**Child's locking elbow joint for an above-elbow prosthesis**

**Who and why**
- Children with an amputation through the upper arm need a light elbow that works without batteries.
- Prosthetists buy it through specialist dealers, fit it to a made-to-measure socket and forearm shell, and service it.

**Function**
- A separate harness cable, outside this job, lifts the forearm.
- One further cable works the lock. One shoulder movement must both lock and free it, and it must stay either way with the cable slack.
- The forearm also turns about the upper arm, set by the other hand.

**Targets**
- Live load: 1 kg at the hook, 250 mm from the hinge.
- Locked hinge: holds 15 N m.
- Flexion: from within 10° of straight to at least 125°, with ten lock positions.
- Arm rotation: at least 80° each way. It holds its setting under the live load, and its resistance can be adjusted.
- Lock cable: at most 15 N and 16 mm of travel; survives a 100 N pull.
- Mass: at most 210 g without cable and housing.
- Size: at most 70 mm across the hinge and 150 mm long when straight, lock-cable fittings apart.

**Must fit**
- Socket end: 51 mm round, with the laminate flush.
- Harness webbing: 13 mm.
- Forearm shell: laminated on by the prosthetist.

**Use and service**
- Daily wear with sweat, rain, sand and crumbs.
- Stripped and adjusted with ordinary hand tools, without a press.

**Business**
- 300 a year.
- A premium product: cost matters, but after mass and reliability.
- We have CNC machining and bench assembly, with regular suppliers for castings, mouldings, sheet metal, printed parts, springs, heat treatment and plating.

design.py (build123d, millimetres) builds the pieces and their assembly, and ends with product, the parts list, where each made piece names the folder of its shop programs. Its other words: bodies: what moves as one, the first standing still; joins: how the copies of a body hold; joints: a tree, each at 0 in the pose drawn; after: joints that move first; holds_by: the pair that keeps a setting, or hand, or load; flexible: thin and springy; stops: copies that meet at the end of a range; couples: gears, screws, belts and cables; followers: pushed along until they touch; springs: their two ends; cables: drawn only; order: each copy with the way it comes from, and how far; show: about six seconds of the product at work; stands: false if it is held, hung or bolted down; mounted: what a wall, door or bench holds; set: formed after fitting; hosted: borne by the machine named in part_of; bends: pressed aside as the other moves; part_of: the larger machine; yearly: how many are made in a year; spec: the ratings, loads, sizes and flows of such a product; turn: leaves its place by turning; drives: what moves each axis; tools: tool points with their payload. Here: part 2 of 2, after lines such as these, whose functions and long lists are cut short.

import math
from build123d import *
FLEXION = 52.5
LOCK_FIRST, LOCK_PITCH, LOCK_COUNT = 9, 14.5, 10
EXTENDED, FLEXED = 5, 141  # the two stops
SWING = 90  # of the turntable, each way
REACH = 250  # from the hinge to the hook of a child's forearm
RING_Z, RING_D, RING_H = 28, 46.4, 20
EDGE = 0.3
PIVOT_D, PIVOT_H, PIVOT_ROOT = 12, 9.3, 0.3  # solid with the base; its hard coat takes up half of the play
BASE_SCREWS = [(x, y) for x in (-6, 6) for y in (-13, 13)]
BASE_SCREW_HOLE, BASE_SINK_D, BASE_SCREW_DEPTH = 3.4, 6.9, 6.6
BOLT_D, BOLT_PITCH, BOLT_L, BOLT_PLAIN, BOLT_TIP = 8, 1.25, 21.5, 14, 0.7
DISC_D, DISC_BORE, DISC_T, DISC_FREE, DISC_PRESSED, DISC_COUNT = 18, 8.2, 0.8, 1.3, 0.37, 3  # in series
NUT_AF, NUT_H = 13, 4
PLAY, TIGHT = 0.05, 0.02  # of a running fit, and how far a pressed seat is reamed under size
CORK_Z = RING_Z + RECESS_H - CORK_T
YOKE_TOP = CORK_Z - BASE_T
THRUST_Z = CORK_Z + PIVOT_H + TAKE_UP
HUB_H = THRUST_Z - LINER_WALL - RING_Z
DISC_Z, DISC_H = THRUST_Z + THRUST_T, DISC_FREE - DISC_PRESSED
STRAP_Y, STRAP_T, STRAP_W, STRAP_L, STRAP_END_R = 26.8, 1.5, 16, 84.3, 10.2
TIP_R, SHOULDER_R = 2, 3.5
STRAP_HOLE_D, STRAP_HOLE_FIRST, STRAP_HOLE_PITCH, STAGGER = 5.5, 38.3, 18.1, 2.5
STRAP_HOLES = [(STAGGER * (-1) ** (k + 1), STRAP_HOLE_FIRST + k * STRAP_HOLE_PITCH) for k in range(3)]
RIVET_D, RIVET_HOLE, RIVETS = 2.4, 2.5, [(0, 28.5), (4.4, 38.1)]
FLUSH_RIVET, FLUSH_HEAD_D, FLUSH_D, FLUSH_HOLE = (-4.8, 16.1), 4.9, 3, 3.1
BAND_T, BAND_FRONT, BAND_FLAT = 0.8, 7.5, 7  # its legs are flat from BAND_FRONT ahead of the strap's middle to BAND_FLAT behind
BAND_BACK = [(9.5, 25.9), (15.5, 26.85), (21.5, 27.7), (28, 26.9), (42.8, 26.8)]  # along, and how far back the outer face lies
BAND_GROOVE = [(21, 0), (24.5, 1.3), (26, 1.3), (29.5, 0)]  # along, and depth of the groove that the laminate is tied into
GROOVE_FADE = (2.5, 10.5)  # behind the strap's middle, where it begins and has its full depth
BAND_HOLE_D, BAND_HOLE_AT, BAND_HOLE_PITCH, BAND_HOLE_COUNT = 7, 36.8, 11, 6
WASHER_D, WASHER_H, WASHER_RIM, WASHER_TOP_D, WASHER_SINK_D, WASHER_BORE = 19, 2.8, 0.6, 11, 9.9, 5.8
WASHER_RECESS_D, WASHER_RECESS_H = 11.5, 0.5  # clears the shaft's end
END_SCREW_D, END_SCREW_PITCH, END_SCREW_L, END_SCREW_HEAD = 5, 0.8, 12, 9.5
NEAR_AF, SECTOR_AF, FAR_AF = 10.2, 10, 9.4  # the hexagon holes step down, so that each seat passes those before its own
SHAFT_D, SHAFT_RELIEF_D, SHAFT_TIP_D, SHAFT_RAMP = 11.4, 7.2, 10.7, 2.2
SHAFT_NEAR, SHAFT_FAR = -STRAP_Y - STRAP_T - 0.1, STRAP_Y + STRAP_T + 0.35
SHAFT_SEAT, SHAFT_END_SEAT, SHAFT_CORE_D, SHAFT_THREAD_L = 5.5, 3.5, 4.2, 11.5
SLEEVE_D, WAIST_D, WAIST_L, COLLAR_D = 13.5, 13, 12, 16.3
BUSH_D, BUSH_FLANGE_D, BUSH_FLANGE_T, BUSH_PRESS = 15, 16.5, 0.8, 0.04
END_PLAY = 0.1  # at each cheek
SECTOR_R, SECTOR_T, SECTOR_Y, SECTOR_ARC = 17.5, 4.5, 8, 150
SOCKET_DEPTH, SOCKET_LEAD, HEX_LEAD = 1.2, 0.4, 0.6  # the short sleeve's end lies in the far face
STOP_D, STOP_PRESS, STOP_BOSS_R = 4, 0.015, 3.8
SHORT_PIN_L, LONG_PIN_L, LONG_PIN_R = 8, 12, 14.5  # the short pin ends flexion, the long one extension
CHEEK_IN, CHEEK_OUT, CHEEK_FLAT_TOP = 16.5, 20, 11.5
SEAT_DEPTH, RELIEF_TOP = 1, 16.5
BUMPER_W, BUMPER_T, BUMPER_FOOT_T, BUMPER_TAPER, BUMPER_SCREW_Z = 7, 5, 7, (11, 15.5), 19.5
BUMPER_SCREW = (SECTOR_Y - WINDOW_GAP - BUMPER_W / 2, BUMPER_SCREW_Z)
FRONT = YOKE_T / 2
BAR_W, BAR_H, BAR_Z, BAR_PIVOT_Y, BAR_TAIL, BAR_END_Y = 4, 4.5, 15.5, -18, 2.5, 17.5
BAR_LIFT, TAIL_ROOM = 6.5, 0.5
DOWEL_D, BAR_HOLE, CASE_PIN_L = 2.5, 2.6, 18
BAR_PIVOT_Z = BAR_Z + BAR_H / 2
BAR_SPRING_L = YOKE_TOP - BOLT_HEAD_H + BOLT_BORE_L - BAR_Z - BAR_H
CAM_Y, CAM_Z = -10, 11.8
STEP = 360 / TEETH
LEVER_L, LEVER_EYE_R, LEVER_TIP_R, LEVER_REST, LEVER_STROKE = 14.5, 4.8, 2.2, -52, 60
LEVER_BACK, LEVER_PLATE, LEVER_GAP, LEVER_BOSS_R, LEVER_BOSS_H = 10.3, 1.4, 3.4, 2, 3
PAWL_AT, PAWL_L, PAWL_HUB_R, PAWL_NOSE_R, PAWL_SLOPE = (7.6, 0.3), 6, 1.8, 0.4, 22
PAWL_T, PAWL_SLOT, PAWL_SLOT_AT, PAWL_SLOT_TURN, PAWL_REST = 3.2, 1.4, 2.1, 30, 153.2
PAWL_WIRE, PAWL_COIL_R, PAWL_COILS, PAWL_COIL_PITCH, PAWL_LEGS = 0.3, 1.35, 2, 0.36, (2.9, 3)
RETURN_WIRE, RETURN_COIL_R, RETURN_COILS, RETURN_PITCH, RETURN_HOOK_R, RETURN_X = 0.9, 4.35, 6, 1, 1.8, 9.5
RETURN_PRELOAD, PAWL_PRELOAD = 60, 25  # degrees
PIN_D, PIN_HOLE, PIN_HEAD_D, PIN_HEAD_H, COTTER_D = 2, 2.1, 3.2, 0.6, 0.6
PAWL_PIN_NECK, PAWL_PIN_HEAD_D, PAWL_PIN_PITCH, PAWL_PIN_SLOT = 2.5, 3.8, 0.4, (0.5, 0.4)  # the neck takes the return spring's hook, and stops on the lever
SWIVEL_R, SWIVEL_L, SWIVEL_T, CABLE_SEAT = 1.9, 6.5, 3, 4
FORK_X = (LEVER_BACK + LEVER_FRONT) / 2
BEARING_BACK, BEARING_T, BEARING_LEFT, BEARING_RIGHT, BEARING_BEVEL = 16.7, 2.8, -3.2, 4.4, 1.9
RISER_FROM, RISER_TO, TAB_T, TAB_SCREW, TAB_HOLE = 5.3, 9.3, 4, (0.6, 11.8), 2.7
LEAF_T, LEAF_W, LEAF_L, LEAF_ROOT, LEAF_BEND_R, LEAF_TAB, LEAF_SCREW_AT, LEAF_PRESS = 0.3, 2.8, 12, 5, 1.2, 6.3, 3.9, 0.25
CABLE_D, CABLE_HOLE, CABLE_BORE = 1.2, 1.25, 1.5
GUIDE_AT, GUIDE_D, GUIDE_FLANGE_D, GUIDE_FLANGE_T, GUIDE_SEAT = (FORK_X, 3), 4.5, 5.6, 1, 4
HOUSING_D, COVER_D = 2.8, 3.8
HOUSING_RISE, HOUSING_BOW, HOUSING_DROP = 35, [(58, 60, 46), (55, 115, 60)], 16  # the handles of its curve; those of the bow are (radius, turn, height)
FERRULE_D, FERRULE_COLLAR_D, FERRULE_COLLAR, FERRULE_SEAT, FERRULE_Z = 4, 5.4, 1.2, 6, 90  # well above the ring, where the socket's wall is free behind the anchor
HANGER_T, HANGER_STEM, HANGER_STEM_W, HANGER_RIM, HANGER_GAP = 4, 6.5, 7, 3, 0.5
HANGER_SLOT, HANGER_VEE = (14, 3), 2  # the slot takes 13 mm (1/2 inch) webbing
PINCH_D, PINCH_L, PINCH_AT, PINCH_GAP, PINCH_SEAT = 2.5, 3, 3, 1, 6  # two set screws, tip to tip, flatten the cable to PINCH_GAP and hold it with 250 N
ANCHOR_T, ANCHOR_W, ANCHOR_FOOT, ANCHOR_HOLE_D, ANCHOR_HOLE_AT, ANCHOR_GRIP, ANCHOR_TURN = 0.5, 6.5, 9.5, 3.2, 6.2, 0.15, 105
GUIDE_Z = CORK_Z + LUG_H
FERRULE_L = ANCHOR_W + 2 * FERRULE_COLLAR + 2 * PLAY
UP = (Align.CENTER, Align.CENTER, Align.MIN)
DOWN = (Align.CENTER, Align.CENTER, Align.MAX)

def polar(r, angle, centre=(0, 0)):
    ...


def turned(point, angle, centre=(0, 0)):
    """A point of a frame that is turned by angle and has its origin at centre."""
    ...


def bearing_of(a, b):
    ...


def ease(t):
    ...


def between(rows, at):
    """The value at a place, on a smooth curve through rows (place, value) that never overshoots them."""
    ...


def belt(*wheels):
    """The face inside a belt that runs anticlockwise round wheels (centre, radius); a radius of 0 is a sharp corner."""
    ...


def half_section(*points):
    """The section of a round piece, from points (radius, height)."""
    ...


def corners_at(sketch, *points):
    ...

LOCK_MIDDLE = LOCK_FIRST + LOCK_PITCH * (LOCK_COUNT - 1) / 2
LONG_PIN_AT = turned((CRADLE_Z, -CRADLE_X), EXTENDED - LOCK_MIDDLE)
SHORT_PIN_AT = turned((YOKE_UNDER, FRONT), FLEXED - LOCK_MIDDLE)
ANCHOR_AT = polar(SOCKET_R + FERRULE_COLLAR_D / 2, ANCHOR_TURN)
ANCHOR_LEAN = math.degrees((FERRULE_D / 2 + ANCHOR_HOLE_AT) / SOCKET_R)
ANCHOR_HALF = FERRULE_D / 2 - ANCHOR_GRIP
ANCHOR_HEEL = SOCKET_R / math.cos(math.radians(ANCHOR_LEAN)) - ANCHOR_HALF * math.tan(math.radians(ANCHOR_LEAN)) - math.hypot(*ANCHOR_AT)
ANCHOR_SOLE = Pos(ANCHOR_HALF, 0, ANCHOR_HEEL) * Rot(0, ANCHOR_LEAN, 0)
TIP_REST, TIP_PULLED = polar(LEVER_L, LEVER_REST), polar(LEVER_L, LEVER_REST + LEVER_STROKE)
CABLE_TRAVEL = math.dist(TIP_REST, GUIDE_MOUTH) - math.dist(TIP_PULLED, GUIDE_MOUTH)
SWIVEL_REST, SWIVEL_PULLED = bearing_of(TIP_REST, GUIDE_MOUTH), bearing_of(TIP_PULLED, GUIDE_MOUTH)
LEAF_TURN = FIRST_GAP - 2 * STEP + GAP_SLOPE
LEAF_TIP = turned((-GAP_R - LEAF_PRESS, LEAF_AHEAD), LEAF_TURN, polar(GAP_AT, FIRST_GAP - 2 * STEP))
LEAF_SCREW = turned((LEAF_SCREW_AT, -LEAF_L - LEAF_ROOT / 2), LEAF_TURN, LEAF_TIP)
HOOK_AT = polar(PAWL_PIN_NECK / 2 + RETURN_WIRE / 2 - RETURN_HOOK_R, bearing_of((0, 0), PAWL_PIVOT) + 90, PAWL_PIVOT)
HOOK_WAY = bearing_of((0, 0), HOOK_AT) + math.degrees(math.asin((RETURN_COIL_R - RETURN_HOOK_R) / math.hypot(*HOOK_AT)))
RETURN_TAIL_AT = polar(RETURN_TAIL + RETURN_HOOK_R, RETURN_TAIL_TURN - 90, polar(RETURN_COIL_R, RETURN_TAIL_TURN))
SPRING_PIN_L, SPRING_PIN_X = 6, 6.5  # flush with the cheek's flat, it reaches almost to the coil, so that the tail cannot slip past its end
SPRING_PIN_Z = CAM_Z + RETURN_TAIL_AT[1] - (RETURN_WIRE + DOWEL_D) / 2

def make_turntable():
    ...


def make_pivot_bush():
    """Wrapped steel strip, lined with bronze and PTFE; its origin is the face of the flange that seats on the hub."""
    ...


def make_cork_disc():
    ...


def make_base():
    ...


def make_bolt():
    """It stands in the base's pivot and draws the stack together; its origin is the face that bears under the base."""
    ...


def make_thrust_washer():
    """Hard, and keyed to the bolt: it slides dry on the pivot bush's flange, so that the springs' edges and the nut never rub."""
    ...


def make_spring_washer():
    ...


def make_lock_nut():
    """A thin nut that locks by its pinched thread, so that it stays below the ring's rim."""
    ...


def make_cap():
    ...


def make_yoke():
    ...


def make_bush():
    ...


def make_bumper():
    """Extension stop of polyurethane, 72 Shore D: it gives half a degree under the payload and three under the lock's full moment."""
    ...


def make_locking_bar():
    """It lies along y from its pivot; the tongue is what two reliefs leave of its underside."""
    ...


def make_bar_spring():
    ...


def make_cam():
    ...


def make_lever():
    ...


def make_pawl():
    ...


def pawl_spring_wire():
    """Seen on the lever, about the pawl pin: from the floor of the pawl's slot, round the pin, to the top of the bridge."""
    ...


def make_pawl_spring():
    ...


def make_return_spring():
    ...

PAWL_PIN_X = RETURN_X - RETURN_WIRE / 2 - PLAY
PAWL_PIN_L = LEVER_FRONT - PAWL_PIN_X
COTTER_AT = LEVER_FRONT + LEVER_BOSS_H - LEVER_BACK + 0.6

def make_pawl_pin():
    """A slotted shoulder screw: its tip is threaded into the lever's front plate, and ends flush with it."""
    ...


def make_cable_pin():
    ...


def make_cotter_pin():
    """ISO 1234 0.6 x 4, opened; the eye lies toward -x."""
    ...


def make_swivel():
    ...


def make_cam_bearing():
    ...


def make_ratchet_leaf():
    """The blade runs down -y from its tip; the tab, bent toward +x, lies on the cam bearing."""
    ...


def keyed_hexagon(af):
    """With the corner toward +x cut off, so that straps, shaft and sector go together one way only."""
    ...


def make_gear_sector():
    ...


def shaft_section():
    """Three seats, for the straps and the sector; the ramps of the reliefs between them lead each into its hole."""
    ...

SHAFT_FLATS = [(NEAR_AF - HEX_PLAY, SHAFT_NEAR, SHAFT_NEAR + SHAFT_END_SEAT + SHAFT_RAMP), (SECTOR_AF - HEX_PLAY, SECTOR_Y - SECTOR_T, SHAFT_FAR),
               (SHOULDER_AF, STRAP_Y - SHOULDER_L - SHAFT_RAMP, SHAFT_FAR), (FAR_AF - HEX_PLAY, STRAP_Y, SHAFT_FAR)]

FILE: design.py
def make_shaft():
    """It is pushed through the riveted saddle by hand, from the near side, and out again from the far one.

    The end screws clamp straps, sleeves and sector with 2700 N, so nothing shifts under 5 N m, twice the payload; the hexagons carry the rest.
    """
    with BuildPart() as shaft:
        revolve(half_section((0, SHAFT_NEAR), *shaft_section(), (0, SHAFT_FAR)), Axis.Z)
        for af, low, high in SHAFT_FLATS:
            with BuildSketch(Plane.XY.offset(low)):
                Circle(SHAFT_D)
                add(keyed_hexagon(af), mode=Mode.SUBTRACT)
            extrude(amount=high - low, mode=Mode.SUBTRACT)
        Hole(SHAFT_CORE_D / 2)
        for side, end in ((-1, SHAFT_NEAR), (1, SHAFT_FAR)):
            with Locations(Plane((0, 0, end), z_dir=(0, 0, side))):
                CounterSinkHole(END_SCREW_D / 2, END_SCREW_D / 2 + EDGE, SHAFT_THREAD_L, 90)
    return shaft.part


def sleeve_section(length, waist_at=None):
    """From the face at the strap, z = 0, down to the face at the sector."""
    bore, journal, collar = SHAFT_D / 2, SLEEVE_D / 2 - PLAY, CHEEK_OUT + BUSH_FLANGE_T + END_PLAY - STRAP_Y
    points = [(bore + EDGE, 0), (bore, -EDGE), (bore, -length), (journal - EDGE, -length), (journal, 0.5 - length)]
    if waist_at:
        low, high = -waist_at - WAIST_L / 2, -waist_at + WAIST_L / 2
        points += [(journal, low), (WAIST_D / 2, low + 1), (WAIST_D / 2, high - 1), (journal, high)]
    return points + [(journal, collar), (COLLAR_D / 2, collar), (COLLAR_D / 2, -EDGE), (COLLAR_D / 2 - EDGE, 0)]


LONG_SLEEVE, SHORT_SLEEVE = (STRAP_Y + SECTOR_Y, STRAP_Y + CAM_Y + 1), (STRAP_Y - SECTOR_Y - SECTOR_T + SOCKET_DEPTH,)


def make_long_sleeve():
    with BuildPart() as sleeve:
        revolve(half_section(*sleeve_section(*LONG_SLEEVE)), Axis.Z)
    return sleeve.part


def make_short_sleeve():
    with BuildPart() as sleeve:
        revolve(half_section(*sleeve_section(*SHORT_SLEEVE)), Axis.Z)
    return sleeve.part


def make_outside_washer():
    sink = WASHER_H - (WASHER_SINK_D - WASHER_BORE) / 2
    with BuildPart() as washer:
        with BuildSketch(Plane.XZ):
            with BuildLine():
                Polyline((WASHER_TOP_D / 2, WASHER_H), (WASHER_SINK_D / 2, WASHER_H), (WASHER_BORE / 2, sink), (WASHER_BORE / 2, WASHER_RECESS_H),
                         (WASHER_RECESS_D / 2, WASHER_RECESS_H), (WASHER_RECESS_D / 2, 0), (WASHER_D / 2, 0), (WASHER_D / 2, WASHER_RIM))
                RadiusArc((WASHER_D / 2, WASHER_RIM), (WASHER_TOP_D / 2, WASHER_H), -WASHER_D / 2)
            make_face()
        revolve(axis=Axis.Z)
    return washer.part


# ---------------------------------------------------------------- saddle

def strap_outline():
    """From the hinge down -y."""
    with BuildSketch() as outline:
        Circle(STRAP_END_R)
        Rectangle(3 * STRAP_W, STRAP_L, align=(Align.CENTER, Align.MAX))
        Rectangle(STRAP_W, 3 * STRAP_L, mode=Mode.INTERSECT)
        fillet(outline.vertices().group_by(Axis.Y)[0], TIP_R)
        fillet(corners_at(outline, (-STRAP_W / 2, STRAP_W / 2), (STRAP_W / 2, STRAP_W / 2)), SHOULDER_R)
        for places, d in ((STRAP_HOLES, STRAP_HOLE_D), (RIVETS, RIVET_HOLE)):
            with Locations(*[(x, -along) for x, along in places]):
                Circle(d / 2, mode=Mode.SUBTRACT)
    return outline.sketch


def strap(outside, af):
    """The face toward outside (+1 or -1 along z) is countersunk."""
    with BuildPart() as plate:
        with BuildSketch():
            add(strap_outline())
            add(keyed_hexagon(af), rotation=90, mode=Mode.SUBTRACT)
        extrude(amount=STRAP_T / 2, both=True)
        with Locations(Plane((FLUSH_RIVET[0], -FLUSH_RIVET[1], outside * STRAP_T / 2), z_dir=(0, 0, outside))):
            CounterSinkHole(FLUSH_HOLE / 2, FLUSH_HEAD_D / 2, counter_sink_angle=90)
    return plate.part


def make_near_strap():
    return strap(1, NEAR_AF)


def make_far_strap():
    return strap(-1, FAR_AF)


def band_line(along):
    """The band's outer face at one place, without its groove: from the far strap round the back to the near one."""
    flare = bearing_of(*BAND_BACK[:2])
    back = between(BAND_BACK, along) + math.tan(math.radians(flare)) * min(along - BAND_BACK[0][0], 0)
    ends = [Edge.make_line(*[(-x, side * STRAP_Y, 0) for x in (GROOVE_FADE[0], BAND_FLAT)[::side]]) for side in (1, -1)]
    return Wire([ends[0], Pos(-BAND_FLAT, 0) * Edge.make_ellipse(back - BAND_FLAT, STRAP_Y, start_angle=90, end_angle=270), ends[1]])


def band_face(along, count=48):
    """Points of the outer face, each with the way into the band."""
    line = band_line(along)
    for k in range(count + 1):
        point, inward = line @ (k / count), Vector(0, 0, 1).cross(line % (k / count))
        depth = between(BAND_GROOVE, along) * ease((-point.X - GROOVE_FADE[0]) / (GROOVE_FADE[1] - GROOVE_FADE[0]))
        yield point + inward * depth, inward


def band_body(wall, front, past=0):
    """All that lies inside the band's outer face, or with wall its inner face, from x = front back; past lengthens it at both ends."""
    first, last = BAND_BACK[0][0] - past, BAND_BACK[-1][0] + past
    count, sections = round((last - first) / 0.9), []
    for k in range(count + 1):
        along = first + (last - first) * k / count
        back = [point + inward * wall * math.hypot(1, (later - point).length / 0.05) - (0, 0, along)
                for (point, inward), (later, _) in zip(band_face(along), band_face(along + 0.05))]
        corners = [back[-1], Vector(front, back[-1].Y, -along), Vector(front, back[0].Y, -along), back[0]]
        curve = Edge.make_spline(back, [Vector(-2, 0, 0), Vector(2, 0, 0)], parameters=list(range(len(back))), scale=False)
        sections.append(Wire([curve, *(Edge.make_line(p, q) for p, q in zip(corners, corners[1:]))]))
    return Solid.make_loft(sections)


def band_holes():
    """A plane on the outer face at each hole of the back, its z pointing outward."""
    line = band_line(BAND_HOLE_AT)
    places = [0.5 + BAND_HOLE_PITCH * (k - (BAND_HOLE_COUNT - 1) / 2) / line.length for k in range(BAND_HOLE_COUNT)]
    return [Plane(line @ t - (0, 0, BAND_HOLE_AT), z_dir=(line % t).cross(Vector(0, 0, 1))) for t in places]


BAND_LEG_HOLES = [(FLUSH_RIVET, FLUSH_HOLE), *((place, RIVET_HOLE) for place in RIVETS), (STRAP_HOLES[0], STRAP_HOLE_D)]


def make_band():
    with BuildPart() as band:
        add(band_body(0, BAND_FRONT))
        add(band_body(BAND_T, BAND_FRONT + 1, 0.75), mode=Mode.SUBTRACT)
        with Locations(*band_holes()):
            Cylinder(BAND_HOLE_D / 2, 8 * BAND_T, mode=Mode.SUBTRACT)
        with BuildSketch(Plane.XZ):
            for (x, along), d in BAND_LEG_HOLES:
                with Locations((x, -along)):
                    Circle(d / 2)
        extrude(amount=2 * STRAP_Y, both=True, mode=Mode.SUBTRACT)
    return band.part


def make_domed_rivet():
    grip, head, height = STRAP_T + BAND_T, 1.75 * RIVET_D / 2, 0.6 * RIVET_D
    ball = (head ** 2 + height ** 2) / (2 * height)
    with BuildPart() as rivet:
        with BuildSketch(Plane.XZ):
            with BuildLine():
                Polyline((head, 0), (RIVET_D / 2, 0), (RIVET_D / 2, -grip), (head, -grip))
                RadiusArc((head, -grip), (0, -grip - height), ball)
                Line((0, -grip - height), (0, height))
                RadiusArc((0, height), (head, 0), ball)
            make_face()
        revolve(axis=Axis.Z)
    return rivet.part


def make_flush_rivet():
    grip, head, shank = STRAP_T + BAND_T, FLUSH_HEAD_D / 2, FLUSH_D / 2
    with BuildPart() as rivet:
        revolve(half_section((0, 0), (head, 0), (shank, shank - head), (shank, -grip), (1.5 * shank, -grip), (1.5 * shank, -grip - 0.9), (0, -grip - 0.9)), Axis.Z)
    return rivet.part


# ---------------------------------------------------------------- cable fittings

def guide_section():
    """Its origin is the face that bears on top of the base's lug."""
    body, flange, seat, foot = GUIDE_D / 2, GUIDE_FLANGE_D / 2, HOUSING_D / 2 + PLAY, YOKE_TOP - GUIDE_Z
    return [(CABLE_BORE / 2 + 0.8, foot), (body - EDGE / 2, foot), (body, foot + 0.5), (body, 0), (flange, 0), (flange, GUIDE_FLANGE_T),
            (seat, GUIDE_FLANGE_T), (seat, GUIDE_FLANGE_T - GUIDE_SEAT), (CABLE_BORE / 2, GUIDE_FLANGE_T - GUIDE_SEAT), (CABLE_BORE / 2, foot + 0.8)]


def make_cable_guide():
    with BuildPart() as guide:
        revolve(half_section(*guide_section()), Axis.Z)
    return guide.part


def make_ferrule():
    """The housing bottoms in it from below; the anchor lies between its collars, and the lower one takes the harness's pull."""
    neck, collar, seat, bore = FERRULE_D / 2, FERRULE_COLLAR_D / 2, HOUSING_D / 2, CABLE_BORE / 2
    with BuildPart() as ferrule:
        revolve(half_section((seat, 0), (collar, 0), (collar, FERRULE_COLLAR), (neck, FERRULE_COLLAR), (neck, FERRULE_L - FERRULE_COLLAR), (collar, FERRULE_L - FERRULE_COLLAR),
                             (collar, FERRULE_L), (bore + 2 * EDGE, FERRULE_L), (bore, FERRULE_L - 2 * EDGE), (bore, FERRULE_SEAT), (seat, FERRULE_SEAT)), Axis.Z)
    return ferrule.part


def hanger_outline():
    """A closed three-cornered loop on a stem; cut from plate, since a bent wire's loop would stay open."""
    r, neck = HANGER_SLOT[1] / 2, -HANGER_STEM - HANGER_RIM
    corners = [(0, neck), *[(side * (HANGER_SLOT[0] / 2 - r), neck - HANGER_VEE) for side in (-1, 1)]]
    loop, window = (belt(*[(corner, radius) for corner in corners]) for radius in (r + HANGER_RIM, r))
    with BuildSketch() as outline:
        Rectangle(HANGER_STEM_W, -neck, align=(Align.CENTER, Align.MAX))
        add(loop)
        add(window, mode=Mode.SUBTRACT)
        fillet(corners_at(outline, *[(side * HANGER_STEM_W / 2, -HANGER_STEM) for side in (-1, 1)]), HANGER_RIM)
        fillet(outline.vertices().group_by(Axis.Y)[-1], 2 * EDGE)
    return outline.sketch


def make_hanger():
    """It is screwed onto the cable's bare end once the housing has been led through the socket, and comes off again."""
    with BuildPart() as hanger:
        extrude(Plane.XZ * hanger_outline(), HANGER_T / 2, both=True)
        Hole(CABLE_BORE / 2, PINCH_SEAT)
        with Locations(Plane((0, 0, -PINCH_AT), z_dir=(1, 0, 0))):
            Hole(PINCH_D / 2)
    return hanger.part


def make_anchor():
    """A hat-shaped clip about the ferrule's neck, which runs along y; its feet lean to lie on the socket."""
    heel, outside, crown = (ANCHOR_HALF, ANCHOR_HEEL), ANCHOR_HALF + ANCHOR_T, FERRULE_D / 2
    instep = turned((ANCHOR_T * math.tan(math.radians(45 - ANCHOR_LEAN / 2)), ANCHOR_T), -ANCHOR_LEAN, heel)
    toe = [turned((ANCHOR_FOOT, y), -ANCHOR_LEAN, heel) for y in (0, ANCHOR_T)]
    with BuildPart() as anchor:
        with BuildSketch(Plane.XZ) as hat:
            Polygon((0, crown), (ANCHOR_HALF, crown), heel, *toe, instep, (outside, crown + ANCHOR_T), (0, crown + ANCHOR_T), align=None)
            fillet(corners_at(hat, (ANCHOR_HALF, crown), instep), ANCHOR_T)
            fillet(corners_at(hat, (outside, crown + ANCHOR_T), heel), 2 * ANCHOR_T)
        extrude(amount=ANCHOR_W / 2, both=True)
        with BuildSketch(Plane.XY * ANCHOR_SOLE):
            with Locations((ANCHOR_FOOT - ANCHOR_W / 2, 0)):
                Rectangle(ANCHOR_W, 2 * ANCHOR_W, align=(Align.MIN, Align.CENTER))
                Circle(ANCHOR_W / 2, mode=Mode.SUBTRACT)
            with Locations((ANCHOR_HOLE_AT, 0)):
                Circle(ANCHOR_HOLE_D / 2)
        extrude(amount=2 * ANCHOR_T, both=True, mode=Mode.SUBTRACT)
        mirror(about=Plane.YZ)
    return anchor.part


# ---------------------------------------------------------------- standard parts

def socket_screw(d, length, head_d, head_h, key):
    """A cap screw, or with head_h = 0 a countersunk one."""
    tip = [(d / 2, 0.1 * d - length), (0.4 * d, -length), (0, -length)]
    head = [(0, head_h), (head_d / 2 - 0.2, head_h), (head_d / 2, head_h - 0.2), (head_d / 2, 0), (d / 2, 0)] if head_h else [(0, 0), (head_d / 2, 0), (d / 2, (d - head_d) / 2)]
    with BuildPart() as screw:
        revolve(half_section(*head, *tip), Axis.Z)
        with BuildSketch(Plane.XY.offset(head_h)):
            RegularPolygon(key / 2, 6, major_radius=False)
        extrude(amount=-0.4 * d, mode=Mode.SUBTRACT)
    return screw.part


def dowel(d, length):
    with BuildPart() as pin:
        Cylinder(d / 2, length, align=UP)
        chamfer(pin.edges().filter_by(GeomType.CIRCLE), 0.25)
    return pin.part


def make_end_screw():
    return socket_screw(END_SCREW_D, END_SCREW_L, END_SCREW_HEAD, 0, 3)


def make_base_screw():
    return socket_screw(3, 8, 6.72, 0, 2)


def make_screw():
    return socket_screw(2.5, 10, 4.5, 2.5, 2)


def make_leaf_screw():
    return socket_screw(2, 3, 3.8, 2, 1.5)


def make_set_screw():
    """ISO 4026; its origin is the middle of its top face."""
    with BuildPart() as screw:
        Cylinder(PINCH_D / 2, PINCH_L, align=DOWN)
        chamfer(screw.edges().filter_by(GeomType.CIRCLE).sort_by(Axis.Z)[0], EDGE)
        with BuildSketch():
            RegularPolygon(1.3 / 2, 6, major_radius=False)
        extrude(amount=-1.2, mode=Mode.SUBTRACT)
    return screw.part


def make_anchor_screw():
    """ISO 7380 M3x4."""
    d, length, head, height, rim, crown, key = 3, 4, 2.85, 1.65, 0.3, 1.3, 2
    with BuildPart() as screw:
        with BuildSketch(Plane.XZ):
            with BuildLine():
                Polyline((crown, height), (0, height), (0, -length), (0.4 * d, -length), (d / 2, 0.1 * d - length), (d / 2, 0), (head, 0), (head, rim))
                RadiusArc((head, rim), (crown, height), -d)
            make_face()
        revolve(axis=Axis.Z)
        with BuildSketch(Plane.XY.offset(height)):
            RegularPolygon(key / 2, 6, major_radius=False)
        extrude(amount=-0.35 * d, mode=Mode.SUBTRACT)
    return screw.part


def make_case_pin():
    return dowel(DOWEL_D, CASE_PIN_L)


def make_spring_pin():
    return dowel(DOWEL_D, SPRING_PIN_L)


def make_short_pin():
    return dowel(STOP_D, SHORT_PIN_L)


def make_long_pin():
    return dowel(STOP_D, LONG_PIN_L)


# ---------------------------------------------------------------- assembly

HINGE_Z = TIP_R - turned((TIP_R - STRAP_W / 2, TIP_R - STRAP_L), FLEXION)[1]
ELBOW = Pos(0, 0, HINGE_Z)
SADDLE = ELBOW * Rot(0, -FLEXION, 0)
SECTOR = SADDLE * Pos(0, SECTOR_Y, 0) * Rot(0, LOCK_MIDDLE - 90, 0) * Rot(-90, 0, 0)
LOCK = ELBOW * Location(Plane((0, CAM_Y, CAM_Z), x_dir=(0, 1, 0), z_dir=(1, 0, 0)))
LEVER = LOCK * Rot(0, 0, LEVER_REST)
PAWL = LEVER * Pos(*PAWL_AT, FORK_X)
SWIVEL = LOCK * Pos(*TIP_REST, FORK_X) * Rot(0, 0, SWIVEL_REST)
FERRULE = ELBOW * Pos(*ANCHOR_AT, FERRULE_Z) * Rot(0, 0, ANCHOR_TURN - 90)
ANCHOR = FERRULE * Pos(0, 0, FERRULE_COLLAR + ANCHOR_W / 2) * Rot(-90, 0, 0)
HANGER = FERRULE * Pos(0, 0, FERRULE_L + HANGER_GAP) * Rot(180, 0, 0)
ANCHOR_SCREWS = [ANCHOR * Rot(0, 0, turn) * ANCHOR_SOLE * Pos(ANCHOR_HOLE_AT, 0, ANCHOR_T) for turn in (0, 180)]
SET_SCREWS = [HANGER * Pos(0, 0, -PINCH_AT) * Rot(0, turn, 0) * Pos(0, 0, PINCH_GAP / 2 + PINCH_L) for turn in (-90, 90)]
SIDES = (-1, 1)


def outward(side, y, place=(0, 0)):
    """On the near (-1) or far (+1) side of the hinge, with z pointing outward."""
    return Pos(place[0], side * y, -place[1]) * Rot(-90 * side, 0, 0)


if __name__ == "__main__":
    bush, washer, end_screw, disc = make_bush(), make_outside_washer(), make_end_screw(), make_spring_washer()
    domed_rivet, flush_rivet, base_screw, screw = make_domed_rivet(), make_flush_rivet(), make_base_screw(), make_screw()
    anchor_screw, set_screw = make_anchor_screw(), make_set_screw()
    strap_out = STRAP_Y + STRAP_T
    assembly = Compound(children=[
        ELBOW * Pos(0, 0, RING_Z) * make_turntable(),  # Turntable-1
        ELBOW * Pos(0, 0, RING_Z + HUB_H) * make_pivot_bush(),  # Pivot bush-1
        ELBOW * make_yoke(),  # Yoke-1
        ELBOW * make_cap(),  # Cap-1
        ELBOW * Pos(0, 0, YOKE_TOP) * make_base(),  # Base-1
        *[ELBOW * Pos(x, y, CORK_Z - (BASE_SINK_D - 6.72) / 2) * base_screw for x, y in BASE_SCREWS],  # Base screw
        ELBOW * Pos(0, 0, CORK_Z) * make_cork_disc(),  # Cork disc-1
        ELBOW * Pos(0, 0, YOKE_TOP) * make_bolt(),  # Bolt-1
        ELBOW * Pos(0, 0, THRUST_Z) * make_thrust_washer(),  # Thrust washer-1
        *[ELBOW * Pos(0, 0, DISC_Z + (k + k % 2) * DISC_H) * Rot(180 * (k % 2), 0, 0) * disc for k in range(DISC_COUNT)],  # Spring washer
        ELBOW * Pos(0, 0, DISC_Z + DISC_COUNT * DISC_H) * make_lock_nut(),  # Lock nut-1
        *[ELBOW * outward(side, CHEEK_OUT) * bush for side in SIDES],  # Bush
        ELBOW * Pos(0, BUMPER_SCREW[0], 0) * Rot(90, 0, 0) * make_bumper(),  # Bumper-1
        ELBOW * Pos(-FRONT - BUMPER_T, *BUMPER_SCREW) * Rot(0, -90, 0) * screw,  # Screw-1
        ELBOW * Pos(0, BAR_PIVOT_Y, BAR_PIVOT_Z) * make_locking_bar(),  # Locking bar-1
        ELBOW * Pos(FRONT - CASE_PIN_L, BAR_PIVOT_Y, BAR_PIVOT_Z) * Rot(0, 90, 0) * make_case_pin(),  # Case pin-1
        ELBOW * Pos(0, 0, BAR_Z + BAR_H) * make_bar_spring(),  # Bar spring-1
        ELBOW * outward(-1, CHEEK_OUT - SPRING_PIN_L, (SPRING_PIN_X, -SPRING_PIN_Z)) * make_spring_pin(),  # Spring pin-1
        LOCK * make_cam(),  # Cam-1
        LOCK * make_return_spring(),  # Return spring-1
        LEVER * make_lever(),  # Lever-1
        PAWL * Rot(0, 0, PAWL_REST) * make_pawl(),  # Pawl-1
        PAWL * make_pawl_spring(),  # Pawl spring-1
        LEVER * Pos(*PAWL_AT, PAWL_PIN_X) * make_pawl_pin(),  # Pawl pin-1
        LEVER * Pos(LEVER_L, 0, LEVER_BACK) * make_cable_pin(),  # Cable pin-1
        LEVER * Pos(LEVER_L, 0, LEVER_BACK + COTTER_AT) * make_cotter_pin(),  # Cotter pin-1
        SWIVEL * make_swivel(),  # Swivel-1
        LOCK * make_cam_bearing(),  # Cam bearing-1
        LOCK * Pos(*TAB_SCREW, FRONT - SEAT_DEPTH + TAB_T) * screw,  # Screw-2
        LOCK * Pos(*LEAF_TIP) * Rot(0, 0, LEAF_TURN) * make_ratchet_leaf(),  # Ratchet leaf-1
        LOCK * Pos(*LEAF_SCREW, BEARING_BACK - LEAF_T) * Rot(180, 0, 0) * make_leaf_screw(),  # Leaf screw-1
        ELBOW * Pos(*GUIDE_AT, GUIDE_Z) * make_cable_guide(),  # Cable guide-1
        FERRULE * make_ferrule(),  # Ferrule-1
        ANCHOR * make_anchor(),  # Anchor-1
        *[place * anchor_screw for place in ANCHOR_SCREWS],  # Anchor screw
        HANGER * make_hanger(),  # Hanger-1
        *[place * set_screw for place in SET_SCREWS],  # Set screw
        SECTOR * make_gear_sector(),  # Gear sector-1
        SECTOR * Pos(*SHORT_PIN_AT) * make_short_pin(),  # Short pin-1
        SECTOR * Pos(*LONG_PIN_AT, SECTOR_T - LONG_PIN_L) * make_long_pin(),  # Long pin-1
        SADDLE * Rot(-90, 0, 0) * Rot(0, 0, -90) * make_shaft(),  # Shaft-1
        SADDLE * outward(-1, STRAP_Y) * make_long_sleeve(),  # Long sleeve-1
        SADDLE * outward(1, STRAP_Y) * make_short_sleeve(),  # Short sleeve-1
        SADDLE * Pos(0, -STRAP_Y - STRAP_T / 2, 0) * Rot(90, 0, 0) * make_near_strap(),  # Near strap-1
        SADDLE * Pos(0, STRAP_Y + STRAP_T / 2, 0) * Rot(90, 0, 0) * make_far_strap(),  # Far strap-1
        SADDLE * make_band(),  # Band-1
        *[SADDLE * outward(side, strap_out, place) * domed_rivet for side in SIDES for place in RIVETS],  # Domed rivet
        *[SADDLE * outward(side, strap_out, FLUSH_RIVET) * flush_rivet for side in SIDES],  # Flush rivet
        *[SADDLE * outward(side, strap_out) * washer for side in SIDES],  # Outside washer
        *[SADDLE * outward(side, strap_out + WASHER_H - (WASHER_SINK_D - END_SCREW_HEAD) / 2) * end_screw for side in SIDES],  # End screw
    ])


def at(place, *point):
    return list((place * Pos(*point)).position)


def way(place, *direction):
    return list(Vector(at(place, *direction)) - place.position)


def made(name, material, finish, **more):
    return {name: {"folder": name.lower().replace(" ", "_"), "material": material, "finish": finish, **more}}


def thread(male, d, pitch, start, end):
    return {"male": male, "d": d, "pitch": pitch, "from": [0, 0, start], "to": [0, 0, end]}


def copies(name, count):
    return [f"{name}-{k + 1}" for k in range(count)]


def put(names, source, travel):
    return {"put": names if isinstance(names, list) else [names], "from": list(source), "travel": travel}


AHEAD, BEHIND, NEAR, FAR, ABOVE, BELOW = (1, 0, 0), (-1, 0, 0), (0, -1, 0), (0, 1, 0), (0, 0, 1), (0, 0, -1)
STAINLESS, HARD, ALUMINIUM, SPRINGY = "stainless steel 303", "stainless steel 420", "aluminium 6061-T6", "stainless spring steel 301"
STRONG, TITANIUM = "aluminium 7075-T6", "titanium Ti-6Al-4V"
LOCKED_NM = 15  # what the lock holds; estimated for a child's arm
HARNESS_N = 100  # the hardest pull on the lock cable; estimated for a child's shoulder
FOREARM_N = round(1000 * LOCKED_NM / STRAP_HOLES[-1][1])
PULL = -round(CABLE_TRAVEL, 1)


def housing_way():
    """From the guide, which turns, to the ferrule, which stands: up past the nut, out of the socket over the ring's rim, and on up its wall in a slack bow."""
    guide = at(ELBOW, *GUIDE_AT, GUIDE_Z + GUIDE_FLANGE_T)
    bow = [at(ELBOW, *polar(r, turn), z) for r, turn, z in HOUSING_BOW]
    curve = Edge.make_bezier(guide, Vector(guide) + (0, 0, HOUSING_RISE), *bow, at(FERRULE, 0, 0, -HOUSING_DROP), at(FERRULE, 0, 0, 0))
    return [["upper arm", guide, ABOVE], *[["socket", list(curve @ (k / 9)), list(curve % (k / 9))] for k in range(3, 10)]]


def click(count):
    """One pull and release: the pawl takes up its lost motion, turns the cam by a tooth, and slips back over the next."""
    return [{"move": {"pull": PULL * (1 - STEP / LEVER_STROKE)}, "seconds": 0.1}, {"move": {"pull": PULL, "cam": count * STEP}, "seconds": 0.3}, {"move": {"pull": 0}, "seconds": 0.25}]


product = {
    "name": "Child-size body-powered locking elbow",
    "yearly": 300,
    "part_of": "above-elbow prosthesis",
    "stands": False,
    "mounted": ["Turntable-1"],  # the prosthetist laminates it into the socket
    "pieces": {
        **made("Turntable", ALUMINIUM, "anodised aluminium"),
        **made("Yoke", ALUMINIUM, "anodised aluminium"),

        **made("Cap", "PA12", "#c99c83 plastic"),  # dyed after printing
        **made("Base", STRONG, "hard anodised aluminium"),
        **made("Cork disc", "cork", "cork"),
        **made("Bolt", HARD, "stainless steel", threads=[thread(True, BOLT_D, BOLT_PITCH, BOLT_PLAIN, BOLT_L)]),
        **made("Thrust washer", SPRINGY, "stainless steel"),
        **made("Bush", "phosphor bronze", "bronze"),
        **made("Bumper", "TPU", "black plastic"),
        **made("Locking bar", HARD, "stainless steel"),
        **made("Bar spring", SPRINGY, "stainless steel"),
        **made("Cam", HARD, "stainless steel"),
        **made("Return spring", SPRINGY, "stainless steel", flexible=True),
        **made("Lever", STAINLESS, "stainless steel"),
        **made("Pawl", HARD, "stainless steel"),
        **made("Pawl spring", SPRINGY, "stainless steel", flexible=True),
        **made("Pawl pin", STAINLESS, "stainless steel", threads=[thread(True, PIN_D, PAWL_PIN_PITCH, PAWL_PIN_L - LEVER_PLATE, PAWL_PIN_L)]),
        **made("Cable pin", STAINLESS, "stainless steel"),
        **made("Swivel", "brass C260", "brass"),
        **made("Cam bearing", STRONG, "anodised aluminium"),
        **made("Ratchet leaf", SPRINGY, "stainless steel", flexible=True),
        **made("Cable guide", "brass C360", "brass"),
        **made("Ferrule", "brass C260", "nickel"),
        **made("Anchor", "stainless steel 304", "stainless steel", flexible=True),
        **made("Hanger", ALUMINIUM, "anodised aluminium"),
        **made("Gear sector", HARD, "stainless steel"),
        **made("Shaft", TITANIUM, "titanium"),
        **made("Long sleeve", ALUMINIUM, "anodised aluminium"),
        **made("Short sleeve", ALUMINIUM, "anodised aluminium"),
        **made("Near strap", TITANIUM, "titanium"),  # the alloy, for the hexagon's corners
        **made("Far strap", TITANIUM, "titanium"),
        **made("Band", "titanium grade 1", "titanium"),  # soft enough to be pressed cold
        **made("Outside washer", STAINLESS, "polished stainless steel"),
        # All screws go in with removable threadlocker, the end screws at 3.5 N m
        "Base screw": {"bought": "ISO10642 M3x8", "finish": "stainless steel"},
        "Screw": {"bought": "ISO4762 M2.5x10", "finish": "stainless steel"},
        "Leaf screw": {"bought": "ISO4762 M2x3", "finish": "stainless steel"},
        "Set screw": {"bought": "ISO4026 M2.5x3", "material": "stainless steel 304", "finish": "stainless steel"},
        "Anchor screw": {"bought": "ISO7380 M3x4", "material": "stainless steel 304", "finish": "stainless steel", "hosted": True},  # into flanged nuts that are laminated into the socket's wall
        "End screw": {"bought": "countersunk hexagon socket screw M5x12, A2, with ISO 10642's actual head of 9.5", "material": "stainless steel 304", "finish": "stainless steel", "grams": 2.1,
                      "threads": [thread(True, END_SCREW_D, END_SCREW_PITCH, (END_SCREW_D - END_SCREW_HEAD) / 2, -END_SCREW_L)]},
        "Lock nut": {"bought": "thin all-metal lock nut M8, 13 across flats, 4 high", "material": "cold-heading steel C10C", "finish": "zinc steel", "grams": 3,
                     "threads": [thread(False, BOLT_D, BOLT_PITCH, 0, NUT_H)]},
        "Spring washer": {"bought": "disc spring 18 x 8.2 x 0.8, 1.3 high, 780 N, to DIN 2093", "material": "spring steel 51CrV4", "finish": "zinc flake, grey", "grams": 1.27, "flexible": True},
        "Pivot bush": {"bought": "flanged composite bush 12 x 14 x 9, flange 20", "material": "mild steel strip with sintered bronze and PTFE lining", "finish": "tin-plated steel", "grams": 3.96},
        "Case pin": {"bought": "ISO2338 2.5x18", "material": STAINLESS, "finish": "stainless steel"},
        "Spring pin": {"bought": "ISO2338 2.5x6", "material": STAINLESS, "finish": "stainless steel"},
        "Short pin": {"bought": "hardened dowel pin 4 m6 x 8, steel, ISO 8734", "material": "hardened steel, 60 HRC", "finish": "ground steel", "grams": 0.79},
        "Long pin": {"bought": "hardened dowel pin 4 m6 x 12, steel, ISO 8734", "material": "hardened steel, 60 HRC", "finish": "ground steel", "grams": 1.18},
        "Cotter pin": {"bought": "opened split pin ISO1234 0.6 x 4, in 2 mm pin, stainless steel", "material": "stainless steel 304", "finish": "stainless steel", "grams": 0.01, "set": True},
        "Domed rivet": {"bought": "RIVET 2.4x2.3", "material": "stainless steel 304", "finish": "polished stainless steel"},
        "Flush rivet": {"bought": "countersunk solid rivet DIN 661 3x5, brass", "material": "brass C260", "finish": "brass", "grams": 0.3, "set": True},
    },
    "bodies": {
        "socket": ["Turntable-1", "Pivot bush-1", "Anchor-1", *copies("Anchor screw", 2), "Ferrule-1"],
        "upper arm": ["Yoke-1", "Cap-1", "Base-1", *copies("Base screw", 4), "Cork disc-1", "Bolt-1", "Thrust washer-1", *copies("Spring washer", DISC_COUNT), "Lock nut-1", *copies("Bush", 2),
                      "Bumper-1", *copies("Screw", 2), "Case pin-1", "Bar spring-1", "Spring pin-1", "Return spring-1", "Cam bearing-1", "Ratchet leaf-1", "Leaf screw-1", "Cable guide-1"],
        "saddle": ["Gear sector-1", "Short pin-1", "Long pin-1", "Shaft-1", "Long sleeve-1", "Short sleeve-1", "Near strap-1", "Far strap-1", "Band-1",
                   *copies("Domed rivet", 4), *copies("Flush rivet", 2), *copies("Outside washer", 2), *copies("End screw", 2)],
        "bar": ["Locking bar-1"],
        "cam": ["Cam-1"],
        "lever": ["Lever-1", "Pawl pin-1", "Pawl spring-1", "Cable pin-1", "Cotter pin-1"],
        "pawl": ["Pawl-1"],
        "swivel": ["Swivel-1"],
        "hanger": ["Hanger-1", *copies("Set screw", 2)],
    },
    "joins": [
        *[[part, "Yoke-1", "press"] for part in ("Bush-1", "Bush-2", "Case pin-1", "Spring pin-1")],
        ["Short pin-1", "Gear sector-1", "press"],
        ["Long pin-1", "Gear sector-1", "press"],
        ["Pivot bush-1", "Turntable-1", "press"],
        ["Cork disc-1", "Base-1", "glue"],
        *[[rivet, "Band-1", "stake"] for rivet in copies("Flush rivet", 2)],
        ["Cap-1", "Base-1", "snap"],
        ["Cable guide-1", "Base-1", "press"],
        ["Anchor-1", "Ferrule-1", "clamp"],
    ],
    "joints": [
        {"name": "turntable", "type": "hinge", "on": "socket", "moves": "upper arm", "at": at(ELBOW, 0, 0, CORK_Z + PIVOT_H / 2), "axis": ABOVE, "range": [-SWING, SWING],
         "holds_by": ["Cork disc-1", "Turntable-1"]},
        # The bar holds it at ten positions only; while the lock is off, the wearer's lift cable carries the forearm
        {"name": "flexion", "type": "hinge", "on": "upper arm", "moves": "saddle", "at": at(ELBOW, 0, 0, 0), "axis": NEAR, "range": [EXTENDED - FLEXION, FLEXED - FLEXION],
         "after": {"cam": STEP}, "holds_by": ["Locking bar-1", "Gear sector-1"]},
        {"name": "bar", "type": "hinge", "on": "upper arm", "moves": "bar", "at": at(ELBOW, 0, BAR_PIVOT_Y, BAR_PIVOT_Z), "axis": AHEAD, "range": [0, BAR_LIFT]},
        {"name": "cam", "type": "hinge", "on": "upper arm", "moves": "cam", "at": at(LOCK, 0, 0, 0), "axis": AHEAD, "holds_by": ["Ratchet leaf-1", "Cam-1"]},
        {"name": "lever", "type": "hinge", "on": "upper arm", "moves": "lever", "at": at(LOCK, 0, 0, FORK_X), "axis": AHEAD, "range": [0, LEVER_STROKE]},
        {"name": "pawl", "type": "hinge", "on": "lever", "moves": "pawl", "at": at(PAWL, 0, 0, 0), "axis": AHEAD, "range": [-4, 6]},
        {"name": "swivel", "type": "hinge", "on": "lever", "moves": "swivel", "at": at(SWIVEL, 0, 0, 0), "axis": AHEAD, "range": [SWIVEL_PULLED - SWIVEL_REST - LEVER_STROKE, 0]},
        # The harness strap carries the hanger, and draws it up the socket toward the shoulder; a cord counts downward, so a pull is negative
        {"name": "pull", "type": "cord", "on": "socket", "moves": "hanger", "at": at(FERRULE, 0, 0, FERRULE_L), "axis": BELOW, "range": [PULL, 0]},
    ],
    "stops": [
        {"joint": "turntable", "at": -SWING, "between": ["Base-1", "Turntable-1"]},
        {"joint": "turntable", "at": SWING, "between": ["Base-1", "Turntable-1"]},
        {"joint": "flexion", "at": EXTENDED - FLEXION, "between": ["Long pin-1", "Bumper-1"]},
        {"joint": "flexion", "at": FLEXED - FLEXION, "between": ["Short pin-1", "Yoke-1"]},
        {"joint": "lever", "at": 0, "between": ["Lever-1", "Cam bearing-1"]},
        {"joint": "lever", "at": LEVER_STROKE, "between": ["Lever-1", "Cam bearing-1"]},
    ],
    "couples": [  # lever and swivel follow the cable a little unevenly; these are their mean ratios
        {"follows": "lever", "drive": "pull", "ratio": LEVER_STROKE / PULL, "cable": True},
        {"follows": "swivel", "drive": "pull", "ratio": (SWIVEL_PULLED - SWIVEL_REST - LEVER_STROKE) / PULL, "cable": True},
    ],
    "followers": [
        {"joint": "pawl", "between": ["Pawl-1", "Cam-1"], "toward": 1},
        {"joint": "bar", "between": ["Locking bar-1", "Cam-1"], "toward": -1},
    ],
    "bends": [["Ratchet leaf-1", "Cam-1"]],
    "springs": [
        {"copy": "Bar spring-1", "from": ["upper arm", at(ELBOW, 0, 0, BAR_Z + BAR_H + BAR_SPRING_L)], "to": ["bar", at(ELBOW, 0, 0, BAR_Z + BAR_H)]},
        {"copy": "Return spring-1", "from": ["upper arm", at(LOCK, *RETURN_TAIL_AT, SPRING_PIN_X)], "to": ["lever", at(LOCK, *polar(RETURN_HOOK_R, HOOK_WAY + 90, HOOK_AT), RETURN_X)]},
        {"copy": "Pawl spring-1", "from": ["pawl", at(PAWL, *pawl_spring_wire()[1])], "to": ["lever", at(PAWL, PAWL_LEGS[1], -PAWL_COIL_R, PAWL_COIL_PITCH)]},
    ],
    # There is no supply, motor or sensor. The cable is soldered into the swivel; its other end is bare and tinned, so that it draws out of the housing when the hanger is off.
    # Its housing is coiled stainless wire, lined with PTFE; it is bonded into the guide and crimped into the ferrule, and wears a clear vinyl cover between them
    # The ferrule passes the turntable's slot and a 6 mm hole in the socket, 7 above the ring's rim. The cover is 88 long and slides in that hole as the arm turns:
    # over the whole swing it bends no tighter than three diameters, and stays 4 clear of the straps at full flexion
    "cables": [
        {"d": CABLE_D, "finish": "stainless steel", "through": [
            ["lever", at(SWIVEL, SWIVEL_L - CABLE_SEAT, 0, 0), way(SWIVEL, 1, 0, 0)],
            ["swivel", at(SWIVEL, SWIVEL_L, 0, 0), way(SWIVEL, 1, 0, 0)],
            ["upper arm", at(ELBOW, *GUIDE_AT, YOKE_TOP), ABOVE],
            *housing_way(),
            ["socket", at(FERRULE, 0, 0, FERRULE_L), ABOVE],
            ["hanger", at(HANGER, 0, 0, -PINCH_SEAT), ABOVE]]},
        {"d": HOUSING_D, "finish": "stainless steel", "through": [
            ["upper arm", at(ELBOW, *GUIDE_AT, GUIDE_Z + GUIDE_FLANGE_T - GUIDE_SEAT), ABOVE], *housing_way(), ["socket", at(FERRULE, 0, 0, FERRULE_SEAT), ABOVE]]},
        {"d": COVER_D, "finish": "clear", "through": housing_way()},
    ],
    "order": [
        {"put": ["Yoke-1"]},
        put("Spring pin-1", NEAR, 12),  # until the punch meets the cheek
        put("Bush-1", NEAR, 12),
        put("Bush-2", FAR, 12),
        put("Bumper-1", BEHIND, 12),
        put("Screw-1", BEHIND, 15),
        put("Locking bar-1", ABOVE, 16),
        put("Case pin-1", AHEAD, 24),  # until the punch meets the yoke
        put("Cam-1", AHEAD, 22),  # lobes, ratchet, journals, pins, tongue and bushes are packed with PTFE grease
        {"group": "lever", "steps": [
            {"put": ["Lever-1"]},
            {"group": "pawl", "steps": [{"put": ["Pawl-1"]}, put("Pawl spring-1", way(PAWL, *polar(1, PAWL_REST + PAWL_SLOT_TURN + 180), 0), 8)]},
            put("@pawl", way(LEVER, 0, 1, 0), 10),
            put("Return spring-1", BEHIND, 10),
            put("Pawl pin-1", BEHIND, 18),
            put("Swivel-1", way(SWIVEL, 1, 0, 0), 10),
            put("Cable pin-1", BEHIND, 15),
            put("Cotter pin-1", way(LEVER, -1, 0, 0), 6)]},
        {**put("@lever", AHEAD, 22), "turn": {"at": at(LOCK, 0, 0, 0), "axis": AHEAD, "angle": -RETURN_PRELOAD}},  # slid on with its spring slack, then wound to its rest
        put("Cam bearing-1", AHEAD, 16),
        put("Screw-2", AHEAD, 20),
        put("Ratchet leaf-1", way(LOCK, *polar(1, LEAF_TURN - 90), 0), 24),
        put("Leaf screw-1", BEHIND, 30),
        put("Bar spring-1", ABOVE, 12),
        put("Bolt-1", ABOVE, 14),
        {"group": "base", "steps": [{"put": ["Base-1"]}, put("Cable guide-1", ABOVE, 8)]},
        put("@base", ABOVE, 24),
        put(copies("Base screw", 4), ABOVE, 24),
        {"group": "sector", "steps": [{"put": ["Gear sector-1"]}, put("Short pin-1", FAR, 14), put("Long pin-1", NEAR, 14)]},  # each pin down to the anvil
        # The yoke now stands cheeks up: the sector rests in its window with its fourth slot on the tongue, until the short sleeve's end centres it
        put("@sector", BELOW, 32),
        put("Cap-1", BELOW, 50),
        put("Short sleeve-1", FAR, 18),
        put("Long sleeve-1", NEAR, 38),
        {"group": "saddle", "steps": [  # riveted on a keyed mandrel, which keeps the straps in line
            {"put": ["Band-1"]},
            put("Near strap-1", NEAR, 10),
            put("Far strap-1", FAR, 10),
            put(["Domed rivet-1", "Domed rivet-2", "Flush rivet-1"], NEAR, 10),
            put(["Domed rivet-3", "Domed rivet-4", "Flush rivet-2"], FAR, 10)]},
        put("@saddle", way(SADDLE, 0, 0, -1), 50),
        # For service, a 3 mm key undoes this: end screws out, shaft pushed out, then saddle, sleeves and cap drawn off by hand
        put("Shaft-1", NEAR, 62),
        put("Outside washer-2", FAR, 8),
        put("End screw-2", FAR, 16),
        put("Outside washer-1", NEAR, 8),
        put("End screw-1", NEAR, 16),
        put("Cork disc-1", ABOVE, 20),
        {"group": "turntable", "steps": [{"put": ["Turntable-1"]}, put("Pivot bush-1", ABOVE, 20)]},
        put("@turntable", ABOVE, 22),
        put("Thrust washer-1", ABOVE, 20),
        *[put(disc_copy, ABOVE, 20) for disc_copy in copies("Spring washer", DISC_COUNT)],
        put("Lock nut-1", ABOVE, 20),
        {"group": "anchor", "steps": [{"put": ["Ferrule-1"]}, put("Anchor-1", way(FERRULE, 0, 1, 0), 8)]},
        put("@anchor", way(FERRULE, 0, 1, 0), 15),
        *[put(name, way(place, 0, 0, 1), 10) for name, place in zip(copies("Anchor screw", 2), ANCHOR_SCREWS)],
        put("Hanger-1", ABOVE, 20),
        *[put(name, way(place, 0, 0, 1), 10) for name, place in zip(copies("Set screw", 2), SET_SCREWS)],
    ],
    "show": [*click(1), {"move": {"flexion": 5 * LOCK_PITCH}, "seconds": 1.2}, *click(2), {"move": {"turntable": 50}, "seconds": 0.7}, {"move": {"turntable": -40}, "seconds": 1},
             {"move": {"turntable": 0}, "seconds": 0.5}, *click(3), {"move": {"flexion": -3 * LOCK_PITCH}, "seconds": 1.3}, {"move": {"flexion": 0}, "seconds": 0.6}, *click(4)],
    "drives": [],
    "tools": [{"on": "Near strap-1", "at": at(SADDLE, 0, 0, -REACH), "payload_kg": 1}],  # the hook, at the end of the prosthetist's forearm
    "spec": {
        "grams": 210,
        "loads": [{"on": strap_copy, "newtons": FOREARM_N / 2, "way": way(SADDLE, -1, 0, 0), "at": at(SADDLE, 0, side * (STRAP_Y + STRAP_T / 2), -STRAP_HOLES[-1][1])}
                  for side, strap_copy in zip(SIDES, ("Near strap-1", "Far strap-1"))]
        + [{"joint": "flexion", "newton_metres": LOCKED_NM}, {"joint": "turntable", "newton_metres": LOCKED_NM}, {"joint": "lever", "newton_metres": HARNESS_N * LEVER_L / 1000},
           {"on": "Hanger-1", "newtons": HARNESS_N, "way": ABOVE, "at": at(HANGER, 0, 0, -HANGER_STEM - HANGER_RIM - HANGER_VEE - HANGER_SLOT[1] / 2)},
           {"on": "Ferrule-1", "newtons": HARNESS_N, "way": ABOVE, "at": at(FERRULE, 0, 0, FERRULE_SEAT)}],
        "work": [{"drive": "pull", "by": "arm", "out": "lever", "travel": LEVER_STROKE}],
    },
}
